We build pool equipment that a large manufacturer sells under its own label, and it reopens our price every year. It wants a cordless tracked robotic pool cleaner for private pools, and we need a design that we can quote and hold.

1. Volume is 30,000 a year. Factory cost must not exceed EUR 150 each, with room to fall about 3% a year.
2. It scrubs and vacuums floor, walls and waterline of pools up to 150 m² and 2.5 m deep on one charge, and senses a wall ahead before it touches it.
3. It runs for 2 hours per charge at an average of 55 W. The system is 22.2 V, because it must use our existing lithium charger (25.2 V, 2.2 A).
4. It holds at least 2.5 litres of debris and retains grit of 200 microns. The owner empties it from above, without tools.
5. It fits a carton space of 450 x 450 x 260 mm and weighs at most 9.5 kg dry.
6. One person lifts it out by one hand while it is still full of water. The lifting point must take 200 N.
7. Protection is IP68. It lives in chlorinated water and dries in full sun.
8. The owner renews the worn scrubbing surface without taking the machine apart. A dealer renews a worn track with a screwdriver.
9. A 12 mm test finger must not reach the pump's moving parts, with any cover open that the owner can open.
10. It shows which of four cleaning modes is chosen and the charge in four steps, readable from above.

**Design reasoning**

## What the pool asks

The design depth is 3 m, a little over the brief: 0.3 bar on everything sealed. Energy is 2 h x 55 W = 110 Wh. On a wall, the tracks must carry the robot's weight in water by friction alone, so something has to press them against the tiles, and that weight must be small. On land, the handle sees 200 N.

## What stands where

| Choice | Taken | Rejected | Why it loses |
|---|---|---|---|
| Electronics and basket | in line, box ahead of basket | side by side | 232 + 208 mm plus 51 mm a side for the tracks is 542 mm, over 450. Turned lengthwise they fit, but one track motor then sits far from its track |
| Suction and wall grip | one pump that blows upward | pump plus thruster | a second motor, driver and pair of seals |
| Brush drive | gears from the track motors | its own motor | the same extra cost |
| Track tension | track stretched on | sprung idler | more pieces, and a slide that works in sand |
| Battery | 6S2P, 6,000 mAh | 6S1P of the same cells | 67 Wh / 55 W = 1.2 h |

The cost aim decides rows two to four.

The battery has 18650 cells of 3,000 mAh. 55 W is 2.5 A, and a pack of 5,100 mAh would last 2.06 h. If the average comes out at 2.6 A, that falls to 1.96 h, and ageing cells lose more. The larger cells give 6 Ah / 2.6 A = 2.3 h, and still 2 h once they have lost 13%. They cost more and charge about 0.4 h longer.

Only one box is dry. It holds battery, boards and all three motors; the hull around it floods. Three shafts leave the box, each through two 6 x 16 x 7 lip seals rated at 2 bar. Eighteen screws close the lid on a 3 mm cord in a 2.35 mm groove, a squeeze of 22%. The lid is clear, so the mode and charge lamps shine through its closed wall and need no window seal.

## Pump and trim

Water enters a floor slot, passes a flap into the basket, leaves through the mesh and is thrown out at the top. The 56 mm impeller turns at 4,300 rpm in a 58.5 mm duct. I expect about 225 L/min and 8.4 N of thrust, both to be tested. Blades and seals need 0.07 + 0.015 = 0.085 N m, which is exactly the motor's rating: there is no margin. Torque and the motor's heat in the closed box must be measured before release; if either is too high, it needs a stronger motor.

The robot displaces 7.3 L. Trimmed to 7.5 kg it weighs 2 N in water, and friction of 2 / 8.4 = 0.24 holds it on a wall, and climbing against 2 N of drag takes 4 / 8.4 = 0.48. Two steel blocks of 0.24 kg each set the trim, low in the dry box, one on each side of the pump's axis. They can be left out if the machine comes out heavy.

Sixteen fins ring the pump's intake. Near the motor's tower the gaps between them are under 9 mm. The outlet's slots are at most 6.1 mm wide.

## One motor per side for track and brush

A gear motor of 0.6 N m at 110 rpm would drive the wheel directly at 0.8 m/s, too fast to scrub. Its pinion has two rows of teeth instead:

- 17 teeth drive a 72-tooth ring inside the wheel, 4.24:1. The wheel turns at 26 rpm, about 0.19 m/s.
- 15 teeth drive a 40-tooth transfer gear on the wheel's axis, and that a 22-tooth brush gear: 75 rpm, the same way as the wheel.

Climbing takes 2 N of weight and about 2 N of drag, or 0.15 N m per wheel and 0.035 N m at the motor. The brush takes 0.2 N m, or 0.14 at the motor. Of the 0.6 N m, some 0.4 is left for bending the track and for wet bushes. At the wheel's peak of 4.5 N m the ring's teeth carry 4.5 / 0.054 = 83 N. In a 17-tooth module 1.5 pinion with 6.4 mm in mesh that is about 29 MPa, under half of acetal's yield of some 65 MPa; fatigue isn't shown and needs a life test.

The swept width is about 0.27 m: 0.27 x 0.19 x 7,200 s = 370 m², or about 2.5 passes over 150 m².

## Keeping the track tight without a tensioner

The wheels are 1.5 mm larger in radius than the track's free shape, which stretches it by 1%. At a modulus near 30 MPa, 0.01 x 38 x 3.4 x 30 gives about 40 N in each run. Peak torque shifts 4.5 / 0.0705 = 64 N between the runs, so the slack one keeps about 8 N when new.

Both runs pull the stub axles together with 80 N. Two cones on the side cover enter funnels in the axles' retaining discs and make the cover a strut between them.

## Brush, basket and handle

The brush is split, with a thin support in the middle. Each soft sleeve is slit and buttoned by three tabs, so the owner changes it in place. The fins reach below the tracks and bend on the floor.

The basket holds about 2.9 L behind 180 micron mesh. It lifts out through a latched lid that opens to 100°. The handle is an opening of about 170 x 33 mm at the front of the top cover. The robot hangs from it nose up, so the 200 N pulls mainly across the six cover screws.

## Materials and processes at 30,000 a year

| Pieces | Material | Process | What it asks of the shape |
|---|---|---|---|
| Chassis, covers, lid, handle underside, frames, cowl; hub, button and charging caps | ASA, for sun | injection moulding | draft, even walls, slides for side holes |
| Gears, wheels, brush support and plugs, hinge arms | acetal | injection moulding | thin webs, hubs of about 3 mm |
| Axle bushes, discs | HDPE | injection moulding | keyed bores |
| Track | TPU, 90 Shore A | injection moulding | parted across its teeth |
| Brush sleeves, rear caps, tether | TPE | injection moulding | parts that strip or flex |
| Dry box; its lid | PBT-GF30 V0; PC V0 | injection moulding | ribs against water pressure |
| Basket, its lid and handle | PP | injection moulding, mesh laid in the tool | flat panes |
| Impeller; duct, brush tubes; panel | PP-GF30; ABS; PC | injection moulding | parting that climbs along the blades |
| Flaps, scraper, gasket | silicone | pressing | plugs that strip out |
| Ballast; battery strap | mild steel; stainless 304 | sawn bar; stamping | stock section; plain bends |

Bought: motors, battery, seals, flanged bushes, ultrasonic sensor, switch, sockets and stainless screws.

## Leads

All motor and battery leads stay in the dry box. Those from its lid lie in loops, so it lifts 90 mm with them plugged in. The forward-looking sensor's lead runs through the wet hull to a sealed M8 socket on the box.

## Building and servicing

1. Press in the seals; fit motors, ballast, boards and battery; close the box and test it with air through its valve. Fit the impeller.
2. Fit flap, scraper, cowl with sensor, and brush support to the chassis. Screw in the sealed box and drop in the basket.
3. Build the top cover upside down with duct, lid and handle underside; fix it with six screws from below.
4. Build each side outward: brush, frame, gears, wheels, track, side cover, caps.

To renew a track, the dealer prises off two caps, removes two screws and takes off the side cover.

## Check against the brief

| Need | Verdict |
|---|---|
| 1 Cost | not costed; parts and labour must be priced against EUR 150, and savings of 3% a year found, before we quote; served by one pump, shared brush drive, no tensioner, moulded plastics |
| 2 Floor area | to be tested; there is time for about 2.5 passes of the floor in straight lanes |
| 2 Walls, waterline | missed at the declared 8.2 kg: 8.8 N of weight in water against 8.4 N of thrust, see below |
| 2 Depth, wall sensing | to be tested |
| 3 Charger, 22.2 V | voltage and current met; the charger's plug must suit the keyed two-pin socket |
| 3 Two hours at 55 W | to be tested: 133 / 55 = 2.42 h, 21% in hand |
| 4 Debris | volume and emptying met: 2.9 L, no tools; grit of 200 microns to be tested, as the basket's lid lies on its rim without a seal |
| 5 Size | met: about 400 x 396 x 232 mm over brush, hub caps and charging cap, in 450 x 450 x 260 |
| 5 Mass | met: 8.2 kg declared, 9.5 allowed |
| 6 Lifting, 200 N | to be tested |
| 7 IP68, chlorine, sun | to be tested; every box gets an air test. Chlorine attacks acetal: gears and wheels must be aged in pool water under load, and need another plastic if they crack |
| 8 Brush, track | provided for; to be tested |
| 9 Test finger | to be tested with the probe |
| 10 Display | provided for: four mode and four charge lamps; legibility in sunlight to be tested |

Weak spots, all to be settled before release. The model doesn't have the changes of trim and track yet: it still has both steel blocks, no foam, and a track stretched by only 1% with no tensioner.

- **Trim.** 8.2 kg is the declared figure, but wall grip counts on 7.5 kg. At 8.2 kg the robot weighs 8.8 N in water, more than the thrust, and would slide. Without ballast it weighs 4.2 N and needs friction of 0.5 to hold and 0.74 to climb. The first machines must be weighed under water before the ballast is fixed, as 3% on the 7.3 L is worth 2 N. If they confirm 8.8 N, the blocks must go and closed-cell foam in the flooded hull must add (4.2 - 2) / 9.81 = 0.22 L of lift, net of its own weight; where it fits without tilting the robot has to be worked out. So has the weight at the waterline, where each litre of displacement lost adds 9.8 N, and friction on wet tiles must be measured.
- **Track.** If it creeps, nothing takes up the slack; it has to be replaced. Losing a fifth of its tension leaves one run loose at peak torque. Stretched TPU usually loses more, so it needs more stretch or a tensioner, sized from a relaxation test.
- **Brush.** A strip of 9 mm between the halves is not swept in a single pass; the steering must lay another lane over it.
- **Suction.** Some water reaches the pump through joints and vents and bypasses the inlet, perhaps an eighth of the flow. This share must be measured, and vents and gaps narrowed if pick-up suffers.

design.py (build123d, millimetres) builds the pieces and their assembly, and ends with product, the parts list, where each made piece names the folder of its shop programs. Its other words: bodies: what moves as one, the first standing still; joins: how the copies of a body hold; joints: a tree, each at 0 in the pose drawn; after: joints that move first; holds_by: the pair that keeps a setting, or hand, or load; lifted: off the floor for this move; stops: copies that meet at the end of a range; couples: gears, screws, belts and cables; rolls: how it runs on the floor; cables: drawn only; order: each copy with the way it comes from, and how far; show: about six seconds of the product at work; comes_out: pulls right out; along: threaded on before the wire is fixed; slings: cloth or cord fast to two bodies; limbs: a latch, tab or flap that bends as part of its piece; yearly: how many are made in a year; spec: the ratings, loads, sizes and flows of such a product; drives: what moves each axis; tools: tool points with their payload. Part 1 of 3:

FILE: design.py
"""Cordless tracked pool cleaner. x across, y to the rear, z up; the origin is on the floor under the front axle."""

import math
from functools import cache

from build123d import *


DRAFT, FINE_DRAFT = 1.0, 0.6
SKIN = 2.5  # wall of the covers
PLAY = 0.3  # of the wet plain bearings, on the diameter
LEAD_IN = 0.5  # chamfer at the mouths of seats
GRIP = 0.09  # light press that keeps mouldings together for fitting; their neighbours shut each of them in
X, Y, Z = Vector(1, 0, 0), Vector(0, 1, 0), Vector(0, 0, 1)
SIDES = (1, -1)
UPRIGHT = (Align.CENTER, Align.CENTER, Align.MIN)

# Thread-forming screws: head diameter, head height, pilot hole, clearance hole, boss
TAPPING = {2.2: (4.2, 1.8, 1.7, 2.5, 5), 2.9: (5.5, 2.4, 2.3, 3.2, 6.5), 3.5: (6.6, 2.9, 2.8, 3.9, 7.5), 4.2: (8, 3.5, 3.3, 4.6, 9)}
PILOT, CLEAR, BOSS = ({d: row[k] for d, row in TAPPING.items()} for k in (2, 3, 4))

# Running gear
FRONT_R, REAR_R, WHEELBASE = 73, 42.5, 273  # over the treads
AXLE_SPAN = math.hypot(WHEELBASE, FRONT_R - REAR_R)
AXLE_SLOPE = -math.degrees(math.atan2(FRONT_R - REAR_R, WHEELBASE))
TRACK_X, TRACK_W, TRACK_BAND, TREAD_H, TREAD_W, TREADS = 155, 38, 3.4, 2.6, 7.4, 65
WHEEL_R, IDLER_R = FRONT_R - TRACK_BAND - TREAD_H, REAR_R - TRACK_BAND - TREAD_H
TRACK_SQUEEZE = 1.5  # the wheels are this much larger in radius than the track, and stretch it by 1%, to about 40 N
TREAD_BEVEL = 2
LUG_X, LUG_H, LUG_W = (169.2, 184), 4.5, 4.6  # teeth inside the track
WHEEL_RIBS, IDLER_RIBS, RIB_W = 32, 18, 3.5
WHEEL_X = (156.5, 166, 168.5, 182.5)  # plain rim, its step, ribs; a wheel may float and rock by 1.4 at its rim, and has 2.3 to the side cover
MODULE, PRESSURE_ANGLE, BACKLASH, FACE = 1.5, 20, 0.25, 8
RING_Z, PINION_Z, STEP_Z, TRANSFER_Z, BRUSH_Z = 72, 17, 15, 40, 22
GEAR_X, BRUSH_FACE = 157, 6.5  # inner face and width of the brush train, which ends 2.5 short of the wheel's step
RING_RELIEF = 0.6  # the ring gear's teeth stand back from that step, clear of the pinion's inner row when it floats out against the web
PINION_AT = (MODULE * (RING_Z - PINION_Z) / 2, FRONT_R)
STUB_D, STUB_FLATS, STUB_X = 20, 17, (154.5, 184.5)  # stub axles
BUSH_D, BUSH_X, DISC_D, DISC_T = 25, (156.8, 183), 32, 3.5
CROSS_PIN, CROSS_PIN_X, PINION_SOCKET, PINION_BORE = (2.5, 12), 138, (131.5, 135, 141), 7  # the pinion floats on the motor's shaft; a cross pin drives its socket: mouth, lead-in, slots
BRUSH_LINER, PINION_LINER = (12, 14, 9, 20), (16, 18, 17, 24)  # flanged bushes: bore, outside, length, flange
BRUSH_LINER_X, PINION_LINER_X, PINION_SPIGOT = 156.7, 156.2, 23  # their thrust faces; the frame's spigot that holds the pinion's
FRAME_X, FRAME_T, FRAME_RIM, CHEEK_X, SIDE_WALL = 147.2, 3.5, -0.5, 144.2, 3
FRAME_SCREWS, FRAME_SEAT_X = [(32, 32), (32, -32), (206, 15), (206, -15)], 160  # along and across the line of the axles
POCKET, POCKET_INSET, POCKET_X, POCKET_RIBS, POCKET_STRUTS = (72, 232), LUG_H + 0.8, 184.5, (102, 132, 162, 192), (-26, 0, 26)  # the fence that bears the track
SIDE_X = BUSH_X[1] + DISC_T  # seat of the side cover
CONE_D, CONE_H, CONE_SLOPE, DISC_BORE = 10.6, 1.8, 50, 7  # the side cover's cones enter the retaining discs, and spread the stub axles against the track's pull
SIDE_FIELD, SIDE_CREST, SIDE_BEAD, SIDE_BLEND, SIDE_PAD_D, SIDE_PAD_H = 7.3, 9.8, 18, 7, 88, 0.8
HUB_D, HUB_LOBE_R, HUB_H, HUB_DISH_D, HUB_TONGUE_D, HUB_WELL_D, HUB_ANGLE = 58, 41, 3.5, 33, 23, 36, 148
LEG_R, LEG_T, LEG_W, LEG_BARB = 19.4, 1.1, 8, 0.55  # the hub cap's two snap legs
REAR_CAP_D, CAP_SEAT, BUNG_SQUEEZE = 25, 2.9, 0.5

# Brush
BRUSH_ANGLE, BRUSH_REACH = 220.6, MODULE * (TRANSFER_Z + BRUSH_Z) / 2
BRUSH_AT = (BRUSH_REACH * math.cos(math.radians(BRUSH_ANGLE)), FRONT_R + BRUSH_REACH * math.sin(math.radians(BRUSH_ANGLE)))
BRUSH_TURN = BRUSH_ANGLE + (BRUSH_ANGLE % (360 / TRANSFER_Z)) * TRANSFER_Z / BRUSH_Z - 3 * 360 / BRUSH_Z  # keeps its gear in mesh, with the seam at the floor
BRUSH_R, FIN_ROWS, FIN_STEP = 47, 10, 34  # the soft fins reach 4 below the tracks, and bend against the floor
FIN_ANGLES = [270 + FIN_STEP * (row - (FIN_ROWS - 1) / 2) for row in range(FIN_ROWS)]  # the wider gap leaves the fingers room at the seam
FIN_W, FIN_PITCH, FIN_FIRST, FIN_T = 28, 45.5, 39.3, (2.4, 1.7)
SLEEVE_D, SLEEVE_STRETCH, SLEEVE_X = 50, 1, (4.5, 141)
SLEEVE_SLIT, SLEEVE_TABS, TAB_NECK, TAB_HEAD, TAB_L = 1, (24, 73, 122), 9, 20, 4.5  # a worn sleeve is unbuttoned and changed with the brush in place
TUBE_D, TUBE_WALL, TUBE_KEY, PLUG_L, PLUG_FLANGE = 44, 3, (4, 1.3), 12, 2.2
FLOOD_D, FLOOD_R = 5.5, 14  # holes in the plugs let the air out of the tubes
DRIVE_D, DRIVE_FLATS, DRIVE_L, PLUG_BOSS = 10.6, 8, 4.5, 5.5  # the brush gear's seat
SUPPORT_T, SUPPORT_R = 3.5, 26.5
SUPPORT_SCREWS, SUPPORT_HUB, PIN_D, PIN_L = (26, 60), (12, 10), 6, 40
COWL_R, COWL_EDGE_Z = 60, 87.5
COWL_SCREWS, COWL_STANDOFF = [(x, 112) for x in (-95, -38, 38, 95)], 19
SENSOR_Z, SENSOR_D, SENSOR_L, SENSOR_Y, HORN = 108.5, 18, 22.5, (-30, -8.8), [(16, -62), (14, -40), (8.3, -31.5)]

# Chassis
TUB_HALF, TUB_FRONT, TUB_REAR, TUB_CORNER, TUB_WALL, TUB_GAUGE_Z = 147, -31, 309, 32, 3.5, 135
FLOOR_Z, SHELF_Z, SKIRT_Z = 14, 129.5, 123
BRUSH_BAY = [(-8.6, SHELF_Z), (-8.2, 95), (11.9, 70), (12.5, FLOOR_Z)]
RIM_Z, RIM_SLOPE, NOSE_SLOPE = 159.5, 0.174, 0.4  # the rim over the front axle, and its fall to the rear
MOUTH_W, MOUTH_R, MOUTH_BLEND = 166, 9, 2
KNUCKLE_Y, KNUCKLE_D, KNUCKLE_X = 31, 19, 150  # round boss at the front of each rail
COVER_SCREWS = [(s * x, y, z) for s in SIDES for x, y, z in ((128, 1, 177.5), (120, 174, 167.5), (119, 272, 160.5))]
INLET_Y, INLET_W, INLET_L, THROAT_Z = 193, 146, 24, 52
FLAP_W, FLAP_L, FLAP_T, FLAP_PLUGS, FLAP_EDGE, PLUG_D = 154, 43, 2.2, (-60, -20, 20, 60), 5, 4
DRAIN_Y, SCRAPER_Y, SCRAPER_W = 233, 216, 200  # rows of plugs
WALL_RIBS, WALL_RIB = (62, 84, 106, 128, 150, 225), (2.6, 13)  # ribs on the walls that carry the track frames

# Top cover and lid
SPINE, DECK = (120, 209.3, 1370), (104, 200, 1670)  # y and z of the crest, radius
DECK_GAUGE_X, DECK_FALL, SPINE_HALF, SPINE_TAPER, SPINE_FLANK = 90, 3, 90.5, 0.119, 48
PLAN_Z, PLAN_DRAFT, NOSE_DRAFT = 194, 3, 9
PLAN_FRONT, PLAN_SIDE, PLAN_CORNERS = -60.5, [(145.5, -46), (131.5, 140), (128.7, 302)], (26, 28)
RAIL_H, RAIL_R, RAIL_FRONT = 11, 10, -28
SEAM_Y, SEAM_GAP, LID_SKIRT = 142, 0.8, 13.5
HATCH_HALF, HATCH_REAR = 111, 298
JOINT_GAP, LAP_ROOT, LAP_Y, LAP_T = 0.15, 137, 144, 1.6  # the pump draws from the hull, so its joints are close, and a lip laps under the lid's front edge
GRIP_Y, GRIP_W, GRIP_L = -24.7, 170, 33  # the handle's opening
STRIP_HALF, STRIP_H, STRIP_R = (100, 95), 7.8, 3
HANDLE_SCREWS = [(s * x, y, z) for s in SIDES for x, y, z in ((112, -41, 179), (50, -51.5, 180.5))]
CONTROL_X, CONTROL_Y, EAR_R = 69, 48, 28.5
PANEL_W, PANEL_L, PANEL_CORNER, PANEL_T, PANEL_SCREWS = 88, 38, 6, 3, [(-34.5, 32.5), (34.5, 32.5)]
LAMP_X, LAMP_Y = (-20.1, -6.7, 6.7, 20.1), (42, 53)
VENT, VENTS = (9, 2.2), [(s * x, y) for s in SIDES for x, y in ((124, -29.5), (69, 9.7), (69, 1.4))]
PUMP_Y, OUTLET_FLATS, GRILLE_Z, GRILLE_BAR, GRILLE_PITCH, GRILLE_RING = 108, (59, 52), 203, 1.4, 6.3, 23
BUTTON_D, BUTTON_Z = 24, (204.5, 211.5)
STEM_D, BUTTON_FLANGE_D, BUTTON_SKIRT, BUTTON_STROKE = 6, 27, 1.8, 1.5  # the flange keeps the cap under the top cover
CAP_D, CAP_TURN, CAP_FLANGE_D, CAP_Z = 31, 20, 33, (204.6, 207.6, 223.5)
CAP_THREAD = (22, 1.5, 8)  # M22 x 1.5, and its length
TETHER_END, TETHER_W, TETHER_T, STUD_D = (81.5, 5.5), 3, 1.6, 3.6
HINGE_Y, HINGE_Z, HINGE_D, LID_OPEN = 117, 201.5, 6, 100
ARM_X, ARM_T, ARM_W, ARM_R, ARM_BEAM, ARM_SCREWS, ARM_SEAT_Z = 50, 5, 10, 33, 9.5, (160, 176), 195
CATCH_W, CATCH_T, CATCH_EYE, CATCH_BARB, CATCH_FLARE = 40, 2, (21, 5.4), 2, (3.5, 10)  # pull tabs that latch both lids on square-faced noses
CATCH_Z, CATCH_BEND = 147, 5.5
FINGER_W, FINGER_Y, FINGER_Z = 56, 295, 123  # recess behind the lid's tab

# Dry box, pump and basket
BOX_HALF, BOX_Y, BOX_Z, BOX_WALL, BOX_CORNER, BOX_FLANGE, BOX_LID_T = 116, (17.5, 143.5), (27, 110), 4, 7, 11, 4.4
BOX_MID = sum(BOX_Y) / 2
BOX_SCREWS = [(x, y) for x in range(-80, 81, 40) for y in (BOX_Y[0] - 6.5, BOX_Y[1] + 6.5)]
BOX_SCREWS += [(s * x, y) for s in SIDES for x, y in ((BOX_HALF + 2.5, BOX_Y[0] - 2.5), (BOX_HALF + 6.5, 63), (BOX_HALF + 6.5, 104), (BOX_HALF + 2.5, BOX_Y[1] + 2.5))]
BOX_WALL_RIBS = range(-100, 101, 40)  # between the lid's screws
BOX_FEET = [(s * 95, y) for s in SIDES for y in (34, 127)]
CORD_D, GROOVE_W, GROOVE_H = 3, 3.8, 2.35
SHAFT_D, SHAFT_FLAT, SEAL_D, SEAL_W = 6, 5.5, 16, 7  # rotary shaft seal 6 x 16 x 7
GEARMOTOR_X, GEARMOTOR_D, GEARMOTOR_L, GEARMOTOR_PCD, GEARMOTOR_SHAFT, SPIGOT_D = 111, 37, 62, 31, 31, 12  # six M3 on a circle of 31; the shaft is made to order
PUMP_MOTOR_Z, PUMP_MOTOR_D, PUMP_MOTOR_L, PUMP_MOTOR_PCD, PUMP_SHAFT = 137, 42, 55, 32, 45
IMPELLER_D, IMPELLER_HUB, IMPELLER_Z, IMPELLER_PITCH, BLADES, BLADE_SWEEP = 56, 20, (167, 184.5), (28, 42), 3, 40  # the pitch rises from the leading to the trailing edge
BLADE_T, BLADE_EDGE, BLADE_FOIL = (2.6, 1.5), 1, (0, 0.8, 1, 0.9, 0.65, 0.35, 0)  # at root and tip, at the edges, and its swell along the chord
GUARD_FINS, GUARD_R, GUARD_T, GUARD_PILOT = 16, (24, 35.5), 2.6, 6  # fins keep fingers from the impeller and centre the duct on the motor
BOX_RIBS, BOX_RIB_T, BOX_RIB_H = (48, 80), 2.8, (40, 8)  # ribs keep console and tower upright under three metres of water
DUCT_D, DUCT_Z, DUCT_FLANGE_Z, DUCT_SCREWS = 58.5, (162, 200), 192, [(s * 38, y) for s in SIDES for y in (101, 123)]
CONSOLE_W, CONSOLE_L, CONSOLE_Z, PORT_D = 178, 47, 201, 16
PEG_D, PEG_H, PEG_R = 3, 2, 13  # two pegs keep the charging socket from turning with its cap
SENSOR_PORT_AT, VALVE_AT, VALVE_D = (99, 92), (-99, 92), 12
M8_SHANK, M8_FLANGE, M8_SEAT, M8_WASHER, M8_PLUG = 10, (13, 3), 1.8, 1, (12.5, 43)  # M8 A circular connector, IEC 61076-2-104
RING_CORD, RING_SEAT = 1.5, (3.9, 1.15)  # O-rings under switch, socket and valve; their seats' extra diameter and depth
# Trim: the robot displaces 7.3 litres. Two steel blocks, dry and low in the box, are to leave it 2 N heavier than water, with that weight under the pump's jet.
# That holds at 7.5 kg. At the declared 8.2 kg it is 8.8 N heavier, too much for the walls; if weighing under water confirms that, the blocks must go and foam be added.
BALLAST, BALLAST_AT, BALLAST_PITCH, BALLAST_HOLE = (25.4, 48, 25.4), (96.3, 109), 12, 4
BATTERY, BATTERY_Y, BATTERY_PAD = (76, 57, 68), 53, 3  # 6S2P of 18650 cells
STRAP_Y, STRAP_W, STRAP_T, STRAP_R, STRAP_FOOT, STRAP_SCREW_X, STRAP_Z = 71, 18, 0.91, 1.5, 54, 47.5, 43
MAIN_BOARD, MAIN_BOARD_AT, MAIN_HOLES = (160, 50, 1.6), (0, 112, 43), [(x, y) for x in (-75, 75) for y in (-20, 20)]
LAMP_BOARD, LAMP_BOARD_Z, LAMP_HOLES = (80, 30, 1.6), 187.4, [(-34.5, 4), (34.5, 4)]
LIGHT_PIPE_D, LIGHT_PIPE_GAP = 4, 1.3
BASKET_W, BASKET_L, BASKET_Y, BASKET_Z, BASKET_WALL, BASKET_DRAFT, BASKET_R, BASKET_RIM = 208, 123, 222.5, (22, 164), 2.5, 1.5, 12, 3
GUIDE_X, GUIDE_Y, GUIDE_Z, GUIDE_FLARE = (-85, -28, 28, 85), (174, 205, 245, 272), (58, 96), 12  # ramps on the chassis' ribs lead the basket in from anywhere in the hatch
BASKET_RIB_X, BASKET_RIB_Z, BASKET_LIP = 48, 176, 5  # hinges and handle stand on the lid's two cross ribs
BASKET_HINGE_Y, BASKET_PIN, BASKET_EYE, BASKET_OPEN = 291, (3, 20), (7, 4), 225
BASKET_CATCH_Z, BASKET_CATCH_BEND = 152, 7
BASKET_GRIP, BASKET_GRIP_Z = (112, 16, 8), 197
PANE, PANE_BAR, PANE_Z, MESH_T = (40, 50), 5, 97, 0.3


# ---------------------------------------------------------------- features


def lean(height, draft=DRAFT):
    return abs(height) * math.tan(math.radians(draft))


def polar(radius, angle):
    return radius * math.cos(math.radians(angle)), radius * math.sin(math.radians(angle))


def along_axles(u, v):
    """y and z of a point u along the line from the front to the rear axle, and v above it."""
    c, s = polar(1, AXLE_SLOPE)
    return u * c - v * s, FRONT_R + u * s + v * c


def posts(places, way, d, height, draft=DRAFT, mode=Mode.ADD):
    """Round posts that are d across at their places and narrow along way."""
    with Locations(*[Plane(place, z_dir=way) for place in places]):
        if draft:
            Cone(d / 2, d / 2 - lean(height, draft), height, align=UPRIGHT, mode=mode)
        else:
            Cylinder(d / 2, height, align=UPRIGHT, mode=mode)


def holes(places, way, d, depth, draft=0):
    posts(places, way, d, depth, draft, Mode.SUBTRACT)


def mouths(places, way, d):
    """Lead-in chamfers of holes that start at these places."""
    holes(places, way, d + 2 * LEAD_IN, LEAD_IN + 0.1, 45)


def post(d, start, end, draft=FINE_DRAFT, mode=Mode.ADD):
    """A post on the piece's own axis."""
    posts([(0, 0, start)], Z if end > start else -Z, d, abs(end - start), draft, mode)


def hole(d, start, end, draft=0):
    post(d, start, end, draft, Mode.SUBTRACT)


def turned(points, mode=Mode.ADD):
    """A solid of revolution about z from (radius, z) corners."""
    revolve(Plane.XZ * polygon(points)(0), Axis.Z, mode=mode)


def drafted(outline, start, end, draft=DRAFT, plane=Plane.XY, inset=0, mode=Mode.ADD):
    """A prism of the outline from one height to another; it narrows toward its end."""
    if draft:
        loft([plane.offset(start) * outline(inset), plane.offset(end) * outline(inset + lean(end - start, draft))], ruled=True, mode=mode)
    else:
        extrude(plane.offset(start) * outline(inset), end - start, dir=plane.z_dir, mode=mode)


# Outlines: each gives its sketch, drawn in by an inset.


def polygon(points):
    corners = [Vector(p) for p in points]
    if sum(a.cross(b).Z for a, b in zip(corners, corners[1:] + corners[:1])) < 0:
        corners.reverse()
    inward = [Z.cross(b - a).normalized() for a, b in zip(corners, corners[1:] + corners[:1])]

    def outline(inset):
        with BuildSketch() as sketch:
            Polygon(*[c + (inward[k - 1] + inward[k]) * inset / (1 + inward[k - 1].dot(inward[k])) for k, c in enumerate(corners)], align=None)
        return sketch.sketch

    return outline


def rounded(width, length, radius, at=(0, 0)):
    def outline(inset):
        with BuildSketch() as sketch:
            with Locations(at):
                if radius:
                    RectangleRounded(width - 2 * inset, length - 2 * inset, max(radius - inset, 0.5))
                else:
                    Rectangle(width - 2 * inset, length - 2 * inset)
        return sketch.sketch

    return outline


def two_flats(d, flats):
    def outline(inset):
        with BuildSketch() as sketch:
            Circle(d / 2 - inset)
            Rectangle(flats - 2 * inset, 2 * d, mode=Mode.INTERSECT)
        return sketch.sketch

    return outline


def d_shaft(inset):
    with BuildSketch() as sketch:
        Circle(SHAFT_D / 2 - inset)
        with Locations((SHAFT_FLAT - inset, 0)):
            Rectangle(SHAFT_D, 2 * SHAFT_D, mode=Mode.SUBTRACT)
    return sketch.sketch


def teardrop(inset):
    """The inner face of the track, with the line of the axles along x."""
    big, small = WHEEL_R - inset, IDLER_R - inset
    c, s = polar(1, math.degrees(math.acos((WHEEL_R - IDLER_R) / AXLE_SPAN)))
    with BuildSketch() as sketch:
        with BuildLine():
            front = ThreePointArc((big * c, big * s), (-big, 0), (big * c, -big * s))
            rear = ThreePointArc((AXLE_SPAN + small * c, -small * s), (AXLE_SPAN + small, 0), (AXLE_SPAN + small * c, small * s))
            Line(front @ 1, rear @ 0)
            Line(rear @ 1, front @ 0)
        make_face()
    return sketch.sketch


def gear(count, ring=False):
    """Involute teeth, one of them on +x; for a ring, the room inside its teeth."""
    pitch, pressure = MODULE * count / 2, math.radians(PRESSURE_ANGLE)
    base = pitch * math.cos(pressure)
    root, tip = (pitch - 0.8 * MODULE, pitch + 1.25 * MODULE) if ring else (pitch - 1.25 * MODULE, pitch + MODULE)
    half = (math.pi * MODULE + (BACKLASH if ring else -BACKLASH)) / 4 / pitch + math.tan(pressure) - pressure
    radii = [max(root, base), pitch, tip]
    flank = [(r, math.degrees(half - math.tan(a := math.acos(base / r)) + a)) for r in radii]

    def outline(inset):
        up, down = ([polar(r, way * a) for r, a in flank] for way in (-1, 1))
        gap = [polar(root, flank[0][1]), polar(root, 360 / count - flank[0][1])]
        with BuildLine() as tooth:
            ThreePointArc(*up)
            Line(up[-1], down[-1])
            ThreePointArc(*down[::-1])
            Polyline(*([down[0], *gap, polar(base, 360 / count - flank[0][1])] if base > root else gap))
        with BuildSketch() as sketch:
            make_face([edge.rotate(Axis.Z, k * 360 / count) for k in range(count) for edge in tooth.edges()])
        return sketch.sketch

    return outline


def spokes(count, inner, outer, width, start, end, first=0, draft=FINE_DRAFT):
    """Radial ribs round the piece's axis."""
    with BuildPart() as rib:
        drafted(rounded(outer - inner, width, 0, ((inner + outer) / 2, 0)), start, end, draft)
    return [Rot(0, 0, first + k * 360 / count) * rib.part for k in range(count)]


# Latches: the origin is the lower edge of the tab's eye, on its inner face, and y points outward.


def tab_line(length, slant):
    """A pull tab's inner face, from its root to its flared tip."""
    return [(-lean(length, slant), length), (lean(4, slant), -4), (CATCH_FLARE[0], -CATCH_FLARE[1])]


def tab_outline(length):
    half = [(CATCH_W / 2 - lean(length + CATCH_FLARE[1]), -CATCH_FLARE[1]), (CATCH_W / 2, length)]
    return polygon([*half, *[(-x, z) for x, z in half[::-1]]])


tab_eye = rounded(*CATCH_EYE, 1, (0, CATCH_EYE[1] / 2))


def pull_tab(length, slant):
    line = tab_line(length, slant)
    with BuildPart() as tab:
        drafted(polygon([*line, *[(y + CATCH_T, z) for y, z in line[::-1]]]), -CATCH_W, CATCH_W, 0, Plane.YZ)
        drafted(tab_outline(length), -10, 10, 0, Plane.XZ, mode=Mode.INTERSECT)
        drafted(tab_eye, -10, 10, 0, Plane.XZ, mode=Mode.SUBTRACT)
    return tab.part


def catch_nose(reach):
    """It reaches from a wall through the eye; the tab's flare rides over its tip, and its underside holds."""
    width = CATCH_EYE[0] - 2.4
    with BuildPart() as nose:
        loft([Plane.XZ.offset(-y) * rounded(width - lean(y + reach, 2), high - low, 0, (0, (high + low) / 2))(0)
              for y, low, high in ((-reach, 0.15, 4.5), (CATCH_BARB, 0.15 + lean(reach + CATCH_BARB, FINE_DRAFT), 2.6))], ruled=True)
        chamfer(nose.edges().group_by(Axis.Y)[-1].sort_by(Axis.Z)[-1], 1)
    return nose.part


# ---------------------------------------------------------------- chassis


def rim_z(y):
    """Height of the joint between chassis and top cover."""
    return RIM_Z - RIM_SLOPE * max(y, TUB_FRONT) + NOSE_SLOPE * max(TUB_FRONT - y, 0)


def bay_y(z):
    """The chassis' wall behind the brush."""
    (y0, z0), (y1, z1) = next(pair for pair in zip(BRUSH_BAY, BRUSH_BAY[1:]) if z >= pair[1][1])
    return y0 + (y1 - y0) * (z - z0) / (z1 - z0)


@cache
def under_rim(lift=0.0, nose=True):
    """All that lies under that joint, lifted."""
    line = [(-130, rim_z(-130)), (TUB_FRONT, rim_z(TUB_FRONT))] if nose else [(-130, RIM_Z + 130 * RIM_SLOPE)]
    with BuildPart() as room:
        drafted(polygon([(y, z + lift) for y, z in line] + [(380, rim_z(380) + lift), (380, -60), (-130, -60)]), -220, 220, 0, Plane.YZ)
    return room.part


def tub_plan(inset):
    with BuildSketch() as sketch:
        with Locations((0, (TUB_FRONT + TUB_REAR) / 2)):
            Rectangle(2 * (TUB_HALF - inset), TUB_REAR - TUB_FRONT - 2 * inset)
        fillet(sketch.vertices().group_by(Axis.Y)[-1], TUB_CORNER - inset)
        fillet(sketch.vertices().group_by(Axis.Y)[0], max(3 - inset, 0.6))
    return sketch.sketch


def grip_plan(inset):
    with BuildSketch() as sketch:
        with Locations((0, GRIP_Y)):
            SlotOverall(GRIP_W - 2 * inset, GRIP_L - 2 * inset)
    return sketch.sketch


def knuckles(inset):
    for side in SIDES:
        posts([(side * (KNUCKLE_X - 15), KNUCKLE_Y, rim_z(KNUCKLE_Y))], X * side, KNUCKLE_D - 2 * inset, 15 - inset, 0)


@cache
def tub_form(inset):
    """The chassis as one solid, or the room inside it."""
    with BuildPart() as form:
        drafted(tub_plan, 185, FLOOR_Z + inset, FINE_DRAFT, inset=inset - lean(185 - TUB_GAUGE_Z, FINE_DRAFT))
        side = [(-50, SHELF_Z), *BRUSH_BAY[:-1], (bay_y(FLOOR_Z) + 0.2, -3), (274, -3), (325, 55), (325, 200), (-50, 200)]
        drafted(polygon(side), -160, 160, 0, Plane.YZ, inset, Mode.INTERSECT)
        knuckles(inset)
    return form.part


def cover_post(x, y, z, inset):
    """A hollow post under one of the top cover's screws, or the room inside it."""
    start = FLOOR_Z + (1 if inset == 0 else -1)
    posts([(x, y, start)], Z, 15 + 2 * lean(z - start) - 2 * inset, z - start - 1.2 * inset + (inset == 0) * 1.5)


def mouth_outline(inset):
    """The opening in the front wall, under the handle."""
    sill, top = SHELF_Z + TUB_WALL + 0.3, 210
    half = [(MOUTH_W / 2, sill), (MOUTH_W / 2 + lean(top - sill), top)]
    with BuildSketch() as sketch:
        add(polygon([*half, *[(-x, z) for x, z in half[::-1]]])(inset))
        fillet(sketch.vertices(), MOUTH_R - inset)
    return sketch.sketch


def make_chassis():
    floor, inlet = FLOOR_Z + TUB_WALL, rounded(INLET_W, INLET_L, 4, (0, INLET_Y))
    with BuildPart() as wells:
        for x, y, z in COVER_SCREWS:
            cover_post(x, y, z, SKIN)
    with BuildPart() as pocket:  # the hand's room behind the handle
        drafted(grip_plan, SHELF_Z + 1, 170, FINE_DRAFT, inset=-SKIN)
        drafted(grip_plan, 171, SHELF_Z, FINE_DRAFT, inset=0.3, mode=Mode.SUBTRACT)
        add(tub_form(TUB_WALL / 2), mode=Mode.INTERSECT)
    with BuildPart() as guides:  # ribs that guide the basket and stiffen the walls, and the posts for the top cover
        for y in GUIDE_Y:
            drafted(rounded(2 * TUB_HALF, 3, 0, (0, y)), floor - 1, GUIDE_Z[1], FINE_DRAFT)
        for x in GUIDE_X:
            drafted(rounded(3, 166, 0, (x, BOX_Y[1] + 85)), floor - 1, GUIDE_Z[1], FINE_DRAFT)
        loft([Plane.XY.offset(z) * basket_plan(lean(BASKET_Z[1] - z, BASKET_DRAFT) - room) for z, room in ((FLOOR_Z, PLAY), (GUIDE_Z[0], PLAY), (GUIDE_Z[1], GUIDE_FLARE))], ruled=True, mode=Mode.SUBTRACT)
        for side in SIDES:
            for y in WALL_RIBS:
                drafted(rounded(2 * WALL_RIB[1], WALL_RIB[0], 0, (side * (TUB_HALF - 2), y)), floor - 1, rim_z(y) - 25, 0.55, inset=-0.4)
        for x, y, z in COVER_SCREWS:
            cover_post(x, y, z, 0)
        add(tub_form(TUB_WALL / 2), mode=Mode.INTERSECT)
    with BuildPart() as ribs:
        add(guides.part)
        for side in SIDES:
            drafted(rounded(2, 110, 0, (side * 92, BASKET_Y)), floor - 1, BASKET_Z[0])  # rails under the basket
    with BuildPart() as ports:
        for place, way, d in chassis_ports():
            posts([place], way, d, 8, 0)
    with BuildPart() as chassis:
        add(tub_form(0))
        add(tub_form(TUB_WALL), mode=Mode.SUBTRACT)
        add(pocket.part)
        drafted(mouth_outline, -TUB_FRONT - TUB_WALL - 0.4, -TUB_FRONT + 2, 0, Plane.XZ, mode=Mode.SUBTRACT)
        sill = [e for e in chassis.edges() if (b := e.bounding_box()).max.Y < TUB_FRONT + 0.1 and max(b.max.X, -b.min.X) < MOUTH_W / 2 + 2 and b.min.Z > SHELF_Z + 1]
        fillet(sill, MOUTH_BLEND)
        drafted(rounded(2 * CHEEK_X - 1, SKIN, 0, (0, TUB_FRONT + 0.15 + SKIN / 2)), SHELF_Z + 1, SKIRT_Z)
        add(under_rim(nose=False), mode=Mode.INTERSECT)
        add(ribs.part)
        add(wells.part, mode=Mode.SUBTRACT)
        holes([(x, y, z + 1.5) for x, y, z in COVER_SCREWS], -Z, BOSS[4.2] + 0.2, 1.5, 10)  # pilots for the cover's bosses
        holes([(x, y, z - 4) for x, y, z in COVER_SCREWS], Z, CLEAR[4.2], 5)
        # inlet throat, drain windows, and the holes for the plugs of flap and scraper
        drafted(inlet, floor - 1, THROAT_Z, inset=-SKIN - lean(THROAT_Z - floor))
        chamfer([e for e in chassis.edges().filter_by(Plane.XY) if abs(e.center().Z - THROAT_Z) < 0.01], 1)
        drafted(inlet, FLOOR_Z - 1, THROAT_Z + 1, inset=-lean(THROAT_Z - FLOOR_Z), mode=Mode.SUBTRACT)
        with BuildSketch(Plane.XY.offset(FLOOR_Z)):
            with Locations((0, DRAIN_Y + 19)):
                with GridLocations(49, 0, 3, 1):
                    RectangleRounded(44, 22, 4)
            with Locations(*[(x, y) for x in FLAP_PLUGS for y in (DRAIN_Y, SCRAPER_Y)]):
                Circle(PLUG_D / 2)
            with Locations(*BOX_FEET):
                Circle(CLEAR[3.5] / 2)
        extrude(amount=TUB_WALL, mode=Mode.SUBTRACT)
        posts([(x, y, floor) for x, y in BOX_FEET], Z, BOSS[3.5] + 4.5, 3)  # rings that locate the dry box
        holes([(x, y, floor + 3) for x, y in BOX_FEET], -Z, BOSS[3.5] + 1, 3, 8)
        for side in SIDES:  # bosses that carry the track frames
            seats = [along_axles(u, v) for u, v in FRAME_SCREWS]
            posts([(side * (TUB_HALF - 2), y, z) for y, z in seats], X * side, BOSS[4.2] + 0.5, FRAME_SEAT_X - TUB_HALF + 2)
            holes([(side * FRAME_SEAT_X, y, z) for y, z in seats], -X * side, PILOT[4.2], FRAME_SEAT_X - TUB_HALF + 1.5, 0.5)
        add(ports.part, mode=Mode.SUBTRACT)
    return chassis.part


def chassis_ports():
    """Holes through the upright walls: where each starts outside, its way in, its diameter."""
    ports = [((s * (TUB_HALF + 2), *PINION_AT), -X * s, PINION_SPIGOT + 0.3) for s in SIDES]
    front = [(x, z, CLEAR[3.5]) for x, z in COWL_SCREWS] + [(0, z, CLEAR[2.9]) for z in SUPPORT_SCREWS] + [(0, SENSOR_Z, M8_PLUG[0] + 1)]
    return ports + [((x, bay_y(z) - 3, z), Y, d) for x, z, d in front]


def pull_plugs(z):
    """Mushrooms that are pulled through a wall as thick as the chassis' floor."""
    posts([(x, 0, z) for x in FLAP_PLUGS], Z, PLUG_D, TUB_WALL, 0)
    posts([(x, 0, z + TUB_WALL) for x in FLAP_PLUGS], Z, PLUG_D + 1.4, 3, 25)


def make_flap():
    with BuildPart() as flap:
        drafted(rounded(FLAP_W, FLAP_L, 4, (0, FLAP_L / 2 - FLAP_EDGE)), -FLAP_T, 0, 0)
        drafted(rounded(FLAP_W + 2, 2, 0, (0, FLAP_EDGE)), -FLAP_T, -0.8, 0, mode=Mode.SUBTRACT)  # it folds here
        pull_plugs(0)
    return flap.part


def make_scraper():
    with BuildPart() as scraper:
        drafted(polygon([(-6, 0), (6, 0), (6, -2), (5.6, 1 - FLOOR_Z), (4.4, 1 - FLOOR_Z), (3.6, -2), (-6, -2)]), -SCRAPER_W / 2, SCRAPER_W / 2, 0, Plane.YZ)
        pull_plugs(0)
    return scraper.part


# ---------------------------------------------------------------- top cover, lid and handle


def spine_z(y):
    return SPINE[1] - (y - SPINE[0]) ** 2 / (2 * SPINE[2])


def deck_z(x, y):
    return DECK[1] - (y - DECK[0]) ** 2 / (2 * DECK[2]) - (abs(x) - DECK_GAUGE_X) * lean(1, DECK_FALL)


def roof_z(x, y):
    return spine_z(y) if abs(x) < SPINE_HALF - SPINE_TAPER * y else deck_z(x, y)


def seam_z(y):
    return deck_z(DECK_GAUGE_X, y) - LID_SKIRT


def roof_section(y, inset):
    """Side decks and raised spine, cut across."""
    top, steep = SPINE_HALF - SPINE_TAPER * y - lean(inset, SPINE_FLANK / 2), lean(1, SPINE_FLANK)
    foot = top + (spine_z(y) - deck_z(top, y)) / (steep - lean(1, DECK_FALL))
    half = [(165, 80), (165, deck_z(165, y) - inset), (foot, deck_z(foot, y) - inset), (top, spine_z(y) - inset)]
    with BuildSketch() as sketch:
        Polygon(*half, *[(-x, z) for x, z in half[::-1]], align=None)
        fillet([v for v in sketch.vertices() if abs(abs(v.X) - foot) < 0.01], 7 + inset)
        fillet([v for v in sketch.vertices() if abs(abs(v.X) - top) < 0.01], 4 - inset)
    return Plane.XZ.offset(-y) * sketch.sketch


def hood_plan(z, inset):
    grow, nose = ((PLAN_Z - z) * lean(1, draft) - inset for draft in (PLAN_DRAFT, NOSE_DRAFT))
    side = [(x + grow, y + shift) for (x, y), shift in zip(PLAN_SIDE, (-nose, 0, grow))]
    other = [(-x, y) for x, y in side]
    with BuildSketch() as sketch:
        with BuildLine():
            ThreePointArc(other[0], (0, PLAN_FRONT - nose), side[0])
            ThreePointArc(*side)
            Line(side[2], other[2])
            ThreePointArc(*other[::-1])
        make_face()
        fillet(sketch.vertices().group_by(Axis.Y)[-1], PLAN_CORNERS[1] + grow)
        fillet(sketch.vertices().group_by(Axis.Y)[0], PLAN_CORNERS[0] + grow)
    return Plane.XY.offset(z) * sketch.sketch


@cache
def hood_walls(inset):
    with BuildPart() as walls:
        loft([hood_plan(z, inset) for z in (95, 215)], ruled=True)
    return walls.part


def under_curve(height, start, end):
    """The room above a curve z = height(y), as a sketch to be drawn across the robot."""
    with BuildSketch(Plane.YZ) as sketch:
        with BuildLine():
            ThreePointArc(*[(y, height(y)) for y in (start, (start + end) / 2, end)])
            Polyline((end, height(end)), (end, 260), (start - lean(260 - height(start)), 260), (start, height(start)))
        make_face()
    return sketch.sketch


@cache
def hood(inset):
    """Top cover and lid as one solid, or the room inside them."""
    with BuildPart() as ear:
        posts([(0, CONTROL_Y, DECK[1] - 8)], Z, 2 * (EAR_R - 1.2 * inset + lean(spine_z(CONTROL_Y) - DECK[1] + 8, 33)), 19, 33)
        extrude(under_curve(lambda y: spine_z(y) - inset - 0.06, 0, 100), 60, both=True, mode=Mode.SUBTRACT)
        if inset == 0:
            fillet(ear.faces().sort_by(Axis.Z)[-1].edges(), 2)
    with BuildPart() as form:
        loft([roof_section(y, inset) for y in range(-90, 331, 105)])
        add(hood_walls(inset), mode=Mode.INTERSECT)
        if inset == 0:
            walls = [f for f in form.faces() if 100 < f.center().Z < 170]
            fillet([e for f in walls for e in f.edges() if e.bounding_box().min.Z > 170], 1.5)
        with Locations(*[(side * CONTROL_X, 0, 0) for side in SIDES]):
            add(ear.part)
    return form.part


def outlet_plan(flats):
    return polygon([Vector(polar(flats / 2 / math.cos(math.pi / 8), 22.5 + 45 * k)) + Y * PUMP_Y for k in range(8)])


def panel_plan(at=(0, CONTROL_Y)):
    w, l, c = PANEL_W / 2, PANEL_L / 2, PANEL_CORNER
    return polygon([(at[0] + x, at[1] + y) for x, y in ((w - c, -l), (w, c - l), (w, l - c), (w - c, l), (c - w, l), (-w, l - c), (-w, c - l), (c - w, -l))])


finger_plan = rounded(FINGER_W, 20, 4, (0, FINGER_Y + 10))
CATCH_AT = Pos(0, PLAN_SIDE[2][1] + lean(PLAN_Z - CATCH_Z, PLAN_DRAFT) - CATCH_T, CATCH_Z)  # the tab carries on the lid's rear wall
CATCH_L = seam_z(CATCH_AT.position.Y) - CATCH_Z


def finger_room(inset):
    floor = FINGER_Z - inset
    with BuildPart() as room:
        drafted(finger_plan, seam_z(FINGER_Y) + 3, floor - 3, inset=-inset)
        drafted(polygon([(FINGER_Y - 10, floor + 1), (FINGER_Y + 30, floor - 2), (FINGER_Y + 30, floor - 9), (FINGER_Y - 10, floor - 9)]), -FINGER_W, FINGER_W, 0, Plane.YZ, mode=Mode.SUBTRACT)
    return room.part


@cache
def cover_form(inset):
    """The hood with its rails, and the recesses for hand, fingers, outlet and panel."""
    with BuildPart() as rail:
        drafted(rounded(2 * TUB_HALF, TUB_REAR - RAIL_FRONT, TUB_CORNER, (0, (TUB_REAR + RAIL_FRONT) / 2)), 92, 185, FINE_DRAFT, inset=inset - lean(TUB_GAUGE_Z - 92, FINE_DRAFT))
        add(under_rim(RAIL_H - inset, False), mode=Mode.INTERSECT)
        fillet(rail.faces().sort_by(Axis.Z)[-1].edges(), RAIL_R - inset)
    with BuildPart() as form:
        add([hood(inset), rail.part])
        drafted(grip_plan, SPINE[1], 140, inset=-inset - 0.3, mode=Mode.SUBTRACT)
        if inset == 0:
            fillet([e for e in form.edges() if (b := e.bounding_box()).min.Z > PLAN_Z and b.min.Y > -45 and b.max.Y < -5 and max(b.max.X, -b.min.X) < GRIP_W / 2 + 1], 2.8)
        knuckles(inset)
        add(finger_room(inset), mode=Mode.SUBTRACT)
        slant = math.degrees(math.atan2((OUTLET_FLATS[0] - OUTLET_FLATS[1]) / 2, SPINE[1] - GRILLE_Z))
        drafted(outlet_plan(OUTLET_FLATS[0]), SPINE[1] + 2, GRILLE_Z - 1.2 * inset, slant, inset=-1.15 * inset - lean(2, slant), mode=Mode.SUBTRACT)
        drafted(panel_plan(), CONSOLE_Z + PANEL_T + 8, CONSOLE_Z + PANEL_T - 0.9 * inset, 20, inset=-inset - 0.5 - lean(8, 20), mode=Mode.SUBTRACT)
    return form.part


@cache
def lid_room(back=0.0, down=0.0):
    """What the lid takes of the hood, with its edge drawn back and let down."""
    with BuildPart() as room:
        extrude(under_curve(lambda y: seam_z(y) - down, SEAM_Y + 0.4 + back, 380), 220, both=True)
    return room.part


def tether_plane():
    run = Vector(*TETHER_END) - Vector(CONTROL_X, CONTROL_Y)
    return Plane((CONTROL_X, CONTROL_Y, 0), x_dir=run, z_dir=Z), run.length


def strip_room(grow):
    """The turquoise strip's window in the nose."""
    low, high = (h + grow for h in STRIP_HALF)
    z, spread = rim_z(-75), (low - high) / STRIP_H
    with BuildPart() as room:
        outline = polygon([(-low - 3 * spread, z - 3), (low + 3 * spread, z - 3), (high, z + STRIP_H + grow), (-high, z + STRIP_H + grow)])
        with BuildSketch(Plane.XZ.offset(75)) as window:
            add(outline(0))
            fillet(window.vertices().group_by(Axis.Y)[-1], STRIP_R + grow)
        extrude(amount=35, dir=(0, 1, -NOSE_SLOPE))
        loft([Pos(0, 0, h) * hood_plan(z, SKIN + 0.4 + grow - h * lean(1)) for h in (-20, 10)], ruled=True, mode=Mode.SUBTRACT)
    return room.part


def corner_tabs(grow):
    """The handle underside's corners, which lie on those of the chassis."""
    with BuildPart() as tabs:
        for side in SIDES:
            drafted(rounded(14, 9, 2.5, (side * (TUB_HALF - 7), TUB_FRONT + 4.5)), 150, 170, 0, inset=-grow)
        add(under_rim(2.2 + grow, False), mode=Mode.INTERSECT)
    return tabs.part


def hang(places, screw, draft=FINE_DRAFT):
    """Screw bosses from the roof down to their places."""
    with BuildPart() as bosses:
        for x, y, z, top in places:
            posts([(x, y, top - 1.2)], -Z, BOSS[screw] - 0.5 + 2 * lean(top - 1.2 - z, draft), top - 1.2 - z, draft)
            holes([(x, y, z)], Z, PILOT[screw], top - z, 0.5)
    return list(bosses.solids())


def under_roof(lift, start, end, low=3):
    """A slice of the room under the roof, lifted, between two places along y."""
    with BuildPart() as room:
        add(Pos(0, 0, lift) * hood(SKIN))
        drafted(rounded(2 * PLAN_SIDE[1][0] - 3 * SKIN, end - start, 0, (0, (start + end) / 2)), seam_z(SEAM_Y) + low, SPINE[1] + 5, 0, mode=Mode.INTERSECT)
    return room.part


def make_top_cover():
    with BuildPart() as ledge:
        add(hood_walls(SKIN / 2))
        add(lid_room(LAP_Y + 1 - SEAM_Y, JOINT_GAP + SKIN), mode=Mode.INTERSECT)
        add(lid_room(-SEAM_GAP - 5, JOINT_GAP - 1), mode=Mode.SUBTRACT)
        drafted(rounded(2 * HATCH_HALF, 200, 16, (0, HATCH_REAR - 100)), 160, 195, 0, mode=Mode.SUBTRACT)
        add(finger_room(SKIN / 2), mode=Mode.SUBTRACT)
    with BuildPart() as rests:  # the lid lies on these
        for side in SIDES:
            drafted(rounded(8, 3, 1, (side * 85, PLAN_SIDE[2][1] - 1)), seam_z(300) - 2, seam_z(300) + 2, 0)
        add(lid_room(), mode=Mode.SUBTRACT)
    with BuildPart() as lap:
        add(under_roof(0.5, LAP_ROOT, SEAM_Y))
        add(lid_room(-SEAM_GAP, JOINT_GAP), mode=Mode.SUBTRACT)
        add(under_roof(-JOINT_GAP, LAP_ROOT + 1, LAP_Y))
        add(under_roof(-JOINT_GAP - LAP_T, LAP_ROOT - 1, LAP_Y + 1), mode=Mode.SUBTRACT)
    with BuildSketch() as grille:
        add(outlet_plan(OUTLET_FLATS[1])(0.3))
        with Locations((0, PUMP_Y)):
            with GridLocations(GRILLE_PITCH, 0, 7, 1):
                Rectangle(GRILLE_BAR, 60, mode=Mode.SUBTRACT)
        add(outlet_plan(GRILLE_RING)(0) - outlet_plan(GRILLE_RING)(GRILLE_BAR), mode=Mode.SUBTRACT)
    plane, run = tether_plane()
    with BuildPart() as cover:
        add(cover_form(0))
        add(cover_form(SKIN), mode=Mode.SUBTRACT)
        add(under_rim(), mode=Mode.SUBTRACT)
        add(ledge.part)
        add(lid_room(-SEAM_GAP, JOINT_GAP), mode=Mode.SUBTRACT)
        add([*rests.solids(), lap.part, CATCH_AT * catch_nose(CATCH_AT.position.Y - FINGER_Y)])
        add([strip_room(JOINT_GAP), corner_tabs(JOINT_GAP)], mode=Mode.SUBTRACT)
        extrude([Plane.XY.offset(GRILLE_Z) * f for f in grille.faces() if f.area > 4], 4, dir=-Z, mode=Mode.SUBTRACT)
        drafted(panel_plan(), CONSOLE_Z, CONSOLE_Z + PANEL_T, 0, inset=-0.4, mode=Mode.SUBTRACT)
        with BuildSketch(Plane.XY.offset(DECK[1] - 13)):
            with Locations(*VENTS):
                SlotOverall(*VENT)
            with Locations((-CONTROL_X, CONTROL_Y)):
                Circle(BUTTON_D / 2 + 0.5)
            with Locations((CONTROL_X, CONTROL_Y)):
                Circle(CAP_FLANGE_D / 2 + 0.5)
            with Locations(plane.location * Pos(run, 0)):
                SlotOverall(VENT[0] - 1, TETHER_T + 0.2, rotation=90)
        extrude(amount=25, mode=Mode.SUBTRACT)
        add(hang([(x, y, z, roof_z(x, y) if y < SEAM_Y else seam_z(y) - JOINT_GAP) for x, y, z in COVER_SCREWS], 4.2)
            + hang([(x, y, z, roof_z(x, y)) for x, y, z in HANDLE_SCREWS] + [(x, y, DUCT_FLANGE_Z + 2.5, roof_z(x, y)) for x, y in DUCT_SCREWS], 3.5))
    return cover.part


def make_lid():
    with BuildPart() as fence:  # it shuts the finger recess off from the hull
        drafted(finger_plan, spine_z(FINGER_Y), seam_z(FINGER_Y) - 3, FINE_DRAFT, inset=-SKIN)
        drafted(finger_plan, seam_z(FINGER_Y) - 3, spine_z(FINGER_Y), FINE_DRAFT, inset=-0.8, mode=Mode.SUBTRACT)
        add(hood(SKIN / 2), mode=Mode.INTERSECT)
    with BuildPart() as lid:
        add(hood(0))
        add(hood(SKIN), mode=Mode.SUBTRACT)
        add(fence.part)
        add(lid_room(), mode=Mode.INTERSECT)
        for side in SIDES:  # ribs hold the basket down by its handle
            drafted(rounded(1.7, 24, 0, (side * 40, BASKET_Y)), spine_z(BASKET_Y) - SKIN / 2, BASKET_GRIP_Z + 0.2, FINE_DRAFT)
        add([CATCH_AT * pull_tab(CATCH_L + 1, PLAN_DRAFT), *hang([(s * ARM_X, y, ARM_SEAT_Z, spine_z(y)) for s in SIDES for y in ARM_SCREWS], 2.9)])
    return lid.part


def make_hinge_arm():
    """A swan neck about the hinge's axis; opened, its leg stops under the root of the cover's lip."""
    edge = Vector(LAP_ROOT - HINGE_Y, spine_z(LAP_ROOT) - SKIN - JOINT_GAP - LAP_T - HINGE_Z)
    leg = math.degrees(math.atan2(edge.Y, edge.X) - math.asin(ARM_W / 2 / edge.length)) - LID_OPEN
    seat, eyes = ARM_SEAT_Z - HINGE_Z, [y - HINGE_Y for y in ARM_SCREWS]
    with BuildPart() as arm:
        with BuildSketch(Plane.YZ):
            with BuildLine():
                neck = CenterArc((0, 0), ARM_R, leg, -14 - leg, mode=Mode.PRIVATE)
            SlotArc(neck, ARM_W)
            SlotCenterPoint(polar(ARM_R / 2, leg), (0, 0), ARM_W)
            with Locations((ARM_R - 2, seat)):
                Rectangle(eyes[-1] - ARM_R + 2, ARM_BEAM, align=(Align.MIN, Align.MAX))
            Circle((HINGE_D + PLAY) / 2, mode=Mode.SUBTRACT)
        extrude(amount=ARM_T / 2, both=True)
        posts([(0, y, seat) for y in eyes], -Z, 8, ARM_BEAM, 0)
        holes([(0, y, seat) for y in eyes], -Z, CLEAR[2.9], ARM_BEAM)
    return arm.part


def make_handle_underside():
    with BuildPart() as strip:
        add(strip_room(0))
        add(hood_walls(-0.3), mode=Mode.INTERSECT)
    with BuildPart() as handle:
        add(hood_walls(SKIN + JOINT_GAP + 0.1))
        add(under_rim(SKIN + 0.2), mode=Mode.INTERSECT)
        drafted(rounded(400, 100, 0, (0, TUB_FRONT - 47)), 150, 200, 0, mode=Mode.INTERSECT)
        drafted(grip_plan, SPINE[1], 150, inset=-SKIN - 0.3 - JOINT_GAP, mode=Mode.SUBTRACT)
        add([strip.part, corner_tabs(0)])
        posts([(x, y, z - 20) for x, y, z in HANDLE_SCREWS], Z, 12.3, 20)
        add(under_rim(), mode=Mode.SUBTRACT)
        holes([(x, y, z - 20) for x, y, z in HANDLE_SCREWS], Z, 8.2, 20 - SKIN, DRAFT)
        holes(HANDLE_SCREWS, -Z, CLEAR[3.5], SKIN)
    return handle.part


def make_panel():
    with BuildPart() as panel:
        drafted(panel_plan((0, 0)), 0, PANEL_T)
        with BuildSketch(Plane.XY.offset(PANEL_T)):  # windows of the charge lamps, taller with each step
            for k, x in enumerate(LAMP_X):
                with Locations((x, LAMP_Y[0] - CONTROL_Y - 2.5)):
                    Rectangle(3, 1.5 + k, align=(Align.CENTER, Align.MIN))
        extrude(amount=-1, mode=Mode.SUBTRACT)
        holes([(x, LAMP_Y[1] - CONTROL_Y, PANEL_T) for x in LAMP_X], -Z, 6, 0.6, 30)  # and of the mode lamps
        with Locations(*[(x, y - CONTROL_Y, PANEL_T) for x, y in PANEL_SCREWS]):
            CounterBoreHole(CLEAR[2.2] / 2, 2.3, 1.5)
    return panel.part

def make_button_cap():
    height = BUTTON_Z[1] - BUTTON_Z[0]
    with BuildPart() as cap:
        post(BUTTON_D, 0, height, DRAFT)
        fillet(cap.edges().sort_by(Axis.Z)[-1], 1)
        hole(BUTTON_D - 8, height, height - 0.4, 70)  # a dish for the finger
        turned([(0, 0), (BUTTON_D / 2, 0), (BUTTON_D / 2, 1 - BUTTON_SKIRT), (BUTTON_FLANGE_D / 2, 1 - BUTTON_SKIRT), (BUTTON_FLANGE_D / 2, -BUTTON_SKIRT), (0, -BUTTON_SKIRT)])
        hole(BUTTON_D - 2, -BUTTON_SKIRT, 0)
        hole(BUTTON_D - 4, 0, height - 2, DRAFT)
        post(9.2, height - 1, 0.5)
        hole(STEM_D - GRIP, 0.5, height - 2)
    return cap.part


def cap_plan(inset):
    return polygon([polar(CAP_D / 2, CAP_TURN + 60 * k) for k in range(6)])(inset)


def make_charging_cap(tapped=True):
    flange, height = CAP_Z[1] - CAP_Z[0], CAP_Z[2] - CAP_Z[0]
    d, pitch, length = CAP_THREAD
    with BuildPart() as cap:
        drafted(cap_plan, flange, height, FINE_DRAFT)
        chamfer(cap.edges().group_by(Axis.Z)[-1], 0.3)
        post(CAP_FLANGE_D, 0, flange, DRAFT)
        hole(d - pitch, 0, height - 2.5, FINE_DRAFT)
        if tapped:
            hole(d, 0, length)
        post(STUD_D, height, height + TETHER_T + 0.2, 0)
        post(STUD_D + 1.6, height + TETHER_T + 0.2, height + TETHER_T + 2.2, 35)
    return cap.part


def tether_eye(height):
    """A slit eye that is buttoned over the head of the cap's stud, and lets the cap turn."""
    with BuildPart() as eye:
        post(STUD_D + 0.2, CAP_Z[2], CAP_Z[2] + height, 0)
        drafted(rounded(9, 1.8, 0.8, (4.5, 0)), CAP_Z[2], CAP_Z[2] + height, 0)
    return eye.part


def make_tether():
    run, top = tether_plane()[1], CAP_Z[2] + TETHER_T / 2
    under = spine_z(TETHER_END[1]) - SKIN - 0.2
    with BuildPart() as tether:
        with BuildSketch(Plane.XZ):
            with BuildLine():
                FilletPolyline((3, top), (CAP_D / 2 + 3, top), (run, top - 2), (run, under), radius=13)
            trace(line_width=TETHER_T)
            Polygon((run - 1.6, under), (run + 1.6, under), (run + 0.6, under - 4), (run - 0.6, under - 4), align=None)  # barb under the cover
        extrude(amount=TETHER_W / 2, both=True)
        drafted(rounded(20, 9, 4.4, (4.5, 0)), CAP_Z[2], CAP_Z[2] + TETHER_T, 0)
        add(tether_eye(TETHER_T), mode=Mode.SUBTRACT)
    return tether.part


# ---------------------------------------------------------------- cowl and brush

HORN_PLANE = Plane((0, 0, SENSOR_Z), z_dir=Y)


def horn(grow):
    with BuildPart() as cone:
        turned([(0, HORN[0][1]), *[(r + grow * k, y) for (r, y), k in zip(HORN, (1, 1, 1.4))], (0, HORN[-1][1])])
    return HORN_PLANE * cone.part


def make_cowl():
    end = CHEEK_X - 0.6
    with BuildPart() as cowl:
        posts([(-end, 0, FRONT_R)], X, 2 * COWL_R, 2 * end, 0)
        holes([(-end, 0, FRONT_R)], X, 2 * (COWL_R - SKIN), 2 * end)
        drafted(polygon([(-end, COWL_EDGE_Z + 0.6), (end, COWL_EDGE_Z + 0.6), (end, 140), (-end, 140)]), -TUB_FRONT + 0.1, 70, 0.6, Plane.XZ, mode=Mode.INTERSECT)
        add(horn(1.9))
        posts([(0, HORN[-1][1], SENSOR_Z)], Y, SENSOR_D + 3.9, SENSOR_Y[1] - HORN[-1][1], FINE_DRAFT)
        for x, z in COWL_SCREWS:
            posts([(x, -52, z)], Y, BOSS[3.5] + 0.7, bay_y(z) + 52, FINE_DRAFT)
        posts([(-end - 1, 0, FRONT_R)], X, 2 * COWL_R, 2 * end + 2, 0, Mode.INTERSECT)
        add(horn(0), mode=Mode.SUBTRACT)
        holes([(0, HORN[-1][1], SENSOR_Z)], Y, 2 * HORN[-1][0], 3)
        holes([(0, SENSOR_Y[1], SENSOR_Z)], -Y, SENSOR_D + 0.5, SENSOR_Y[1] - SENSOR_Y[0], FINE_DRAFT)
        holes([(x, bay_y(z), z) for x, z in COWL_SCREWS], -Y, CLEAR[4.2], COWL_STANDOFF, 0.5)
        holes([(x, bay_y(z) - COWL_STANDOFF, z) for x, z in COWL_SCREWS], -Y, PILOT[3.5], 12, 0.5)
    return cowl.part


def make_brush_support():
    y, z = BRUSH_AT
    low, high = SUPPORT_SCREWS
    with BuildPart() as support:
        with BuildSketch(Plane.YZ):
            with Locations(BRUSH_AT):
                Circle(SUPPORT_R)
            Polygon((y + 3, z - SUPPORT_R + 1), (bay_y(low - 6) - 0.1, low - 6), (bay_y(high + 6) - 0.1, high + 6), (y + 3, z + SUPPORT_R - 1), align=None)
        extrude(amount=SUPPORT_T / 2, both=True)
        posts([(0, bay_y(h), h) for h in SUPPORT_SCREWS], -Y, BOSS[2.9] + 0.5, 13, 0)
        holes([(0, bay_y(h), h) for h in SUPPORT_SCREWS], -Y, PILOT[2.9], 11.5, 0.5)
        for side in SIDES:
            posts([(0, y, z)], X * side, SUPPORT_HUB[0], SUPPORT_HUB[1] / 2)
            holes([(0, y, z)], X * side, PIN_D - GRIP, SUPPORT_HUB[1] / 2)
            mouths([(side * SUPPORT_HUB[1] / 2, y, z)], -X * side, PIN_D - GRIP)
    return support.part


def fins(row):
    """Where the fins of a row start and end, from the middle of the robot."""
    first = FIN_FIRST + FIN_PITCH * ((row - 1) % 5 / 5 - 1)
    spans = [(max(first + k * FIN_PITCH, SLEEVE_X[0]), min(first + k * FIN_PITCH + FIN_W, SLEEVE_X[1] - 1.5)) for k in range(-1, 4)]
    spans = [(a, b) for a, b in spans if b - a > 6]
    return [(SLEEVE_X[0], spans[0][1]), *spans[1:]]


def tube_keys(grow):
    drafted(rounded(TUBE_D + 2 * (TUBE_KEY[1] + grow), TUBE_KEY[0] + 2 * grow, 0), *SLEEVE_X, 0, mode=Mode.SUBTRACT if grow else Mode.ADD)


def sleeve_slit(start, end):
    """The seam between two rows of fins, where tabs of one edge button into the other."""
    tab = [(-TAB_L, -TAB_NECK / 2), (0, -TAB_NECK / 2), (0, -TAB_HEAD / 2), (TAB_L, -TAB_HEAD / 2)]
    tab += [(u, -v) for u, v in tab[::-1]]
    edge = [(-TAB_L, SLEEVE_X[0] - 2), *[(u, at + v) for at in SLEEVE_TABS for u, v in tab], (-TAB_L, SLEEVE_X[1] + 2)]
    flap = polygon([*edge, (-TAB_L - 3, SLEEVE_X[1] + 2), (-TAB_L - 3, SLEEVE_X[0] - 2)])
    with BuildPart() as slit:
        drafted(flap, -start, -end, 0, Plane.XZ, -SLEEVE_SLIT / 2)
        drafted(flap, -start, -end, 0, Plane.XZ, SLEEVE_SLIT / 2, Mode.SUBTRACT)
        drafted(rounded(2 * TAB_L + 2, 2 * end, 0), *SLEEVE_X, 0, mode=Mode.INTERSECT)
    return slit.part


@cache
def make_left_sleeve():
    root, blades = SLEEVE_D / 2 - 0.5, []
    for row, angle in enumerate(FIN_ANGLES):
        with BuildPart() as blade:
            for a, b in fins(row):
                loft([Plane.YZ.offset(r) * rounded(t, b - a - 2 * e, 0, (0, (a + b) / 2))(0) for r, t, e in ((root, FIN_T[0], 0.01), (BRUSH_R, FIN_T[1], 0.3))], ruled=True)
        blades.append(Rot(0, 0, angle) * blade.part)
    with BuildPart() as sleeve:
        post(SLEEVE_D, *SLEEVE_X, 0)
        add(blades)
        hole(TUBE_D - SLEEVE_STRETCH, *SLEEVE_X)
        tube_keys(0.1)
        add(sleeve_slit(TUBE_D / 4, SLEEVE_D / 2 + 0.5), mode=Mode.SUBTRACT)
    return sleeve.part


def make_right_sleeve():
    with BuildPart() as sleeve:
        add(mirror(make_left_sleeve(), Plane.XZ, mode=Mode.PRIVATE))
    return sleeve.part


def make_brush_tube():
    middle = sum(SLEEVE_X) / 2
    with BuildPart() as tube:
        post(TUBE_D, *SLEEVE_X, 0)
        tube_keys(0)
        for end in SLEEVE_X:
            hole(TUBE_D - 2 * TUBE_WALL, end, middle, FINE_DRAFT)
            mouths([(0, 0, end)], Z if end < middle else -Z, TUBE_D - 2 * TUBE_WALL)
        for end, way in zip(SLEEVE_X, SIDES):  # notches for the plugs' lugs
            drafted(rounded(6.2, 2 * TUBE_D, 0), end, end + way * 5, 0, mode=Mode.SUBTRACT)
    return tube.part


def plug_body(face, way):
    """Flange, spigot and driving lugs of a brush plug; way points into the tube."""
    bore = TUBE_D - 2 * TUBE_WALL
    post(bore + GRIP, face, face + way * PLUG_L)
    drafted(two_flats(TUBE_D - 0.4, 6), face, face + way * 4.6, DRAFT)
    hole(bore - 4, face + way * PLUG_L, face, FINE_DRAFT)
    post(SLEEVE_D, face, face - way * PLUG_FLANGE, DRAFT)
    holes([(*polar(FLOOD_R, 45 + 90 * k), face) for k in range(4)], -Z * way, FLOOD_D, PLUG_FLANGE)
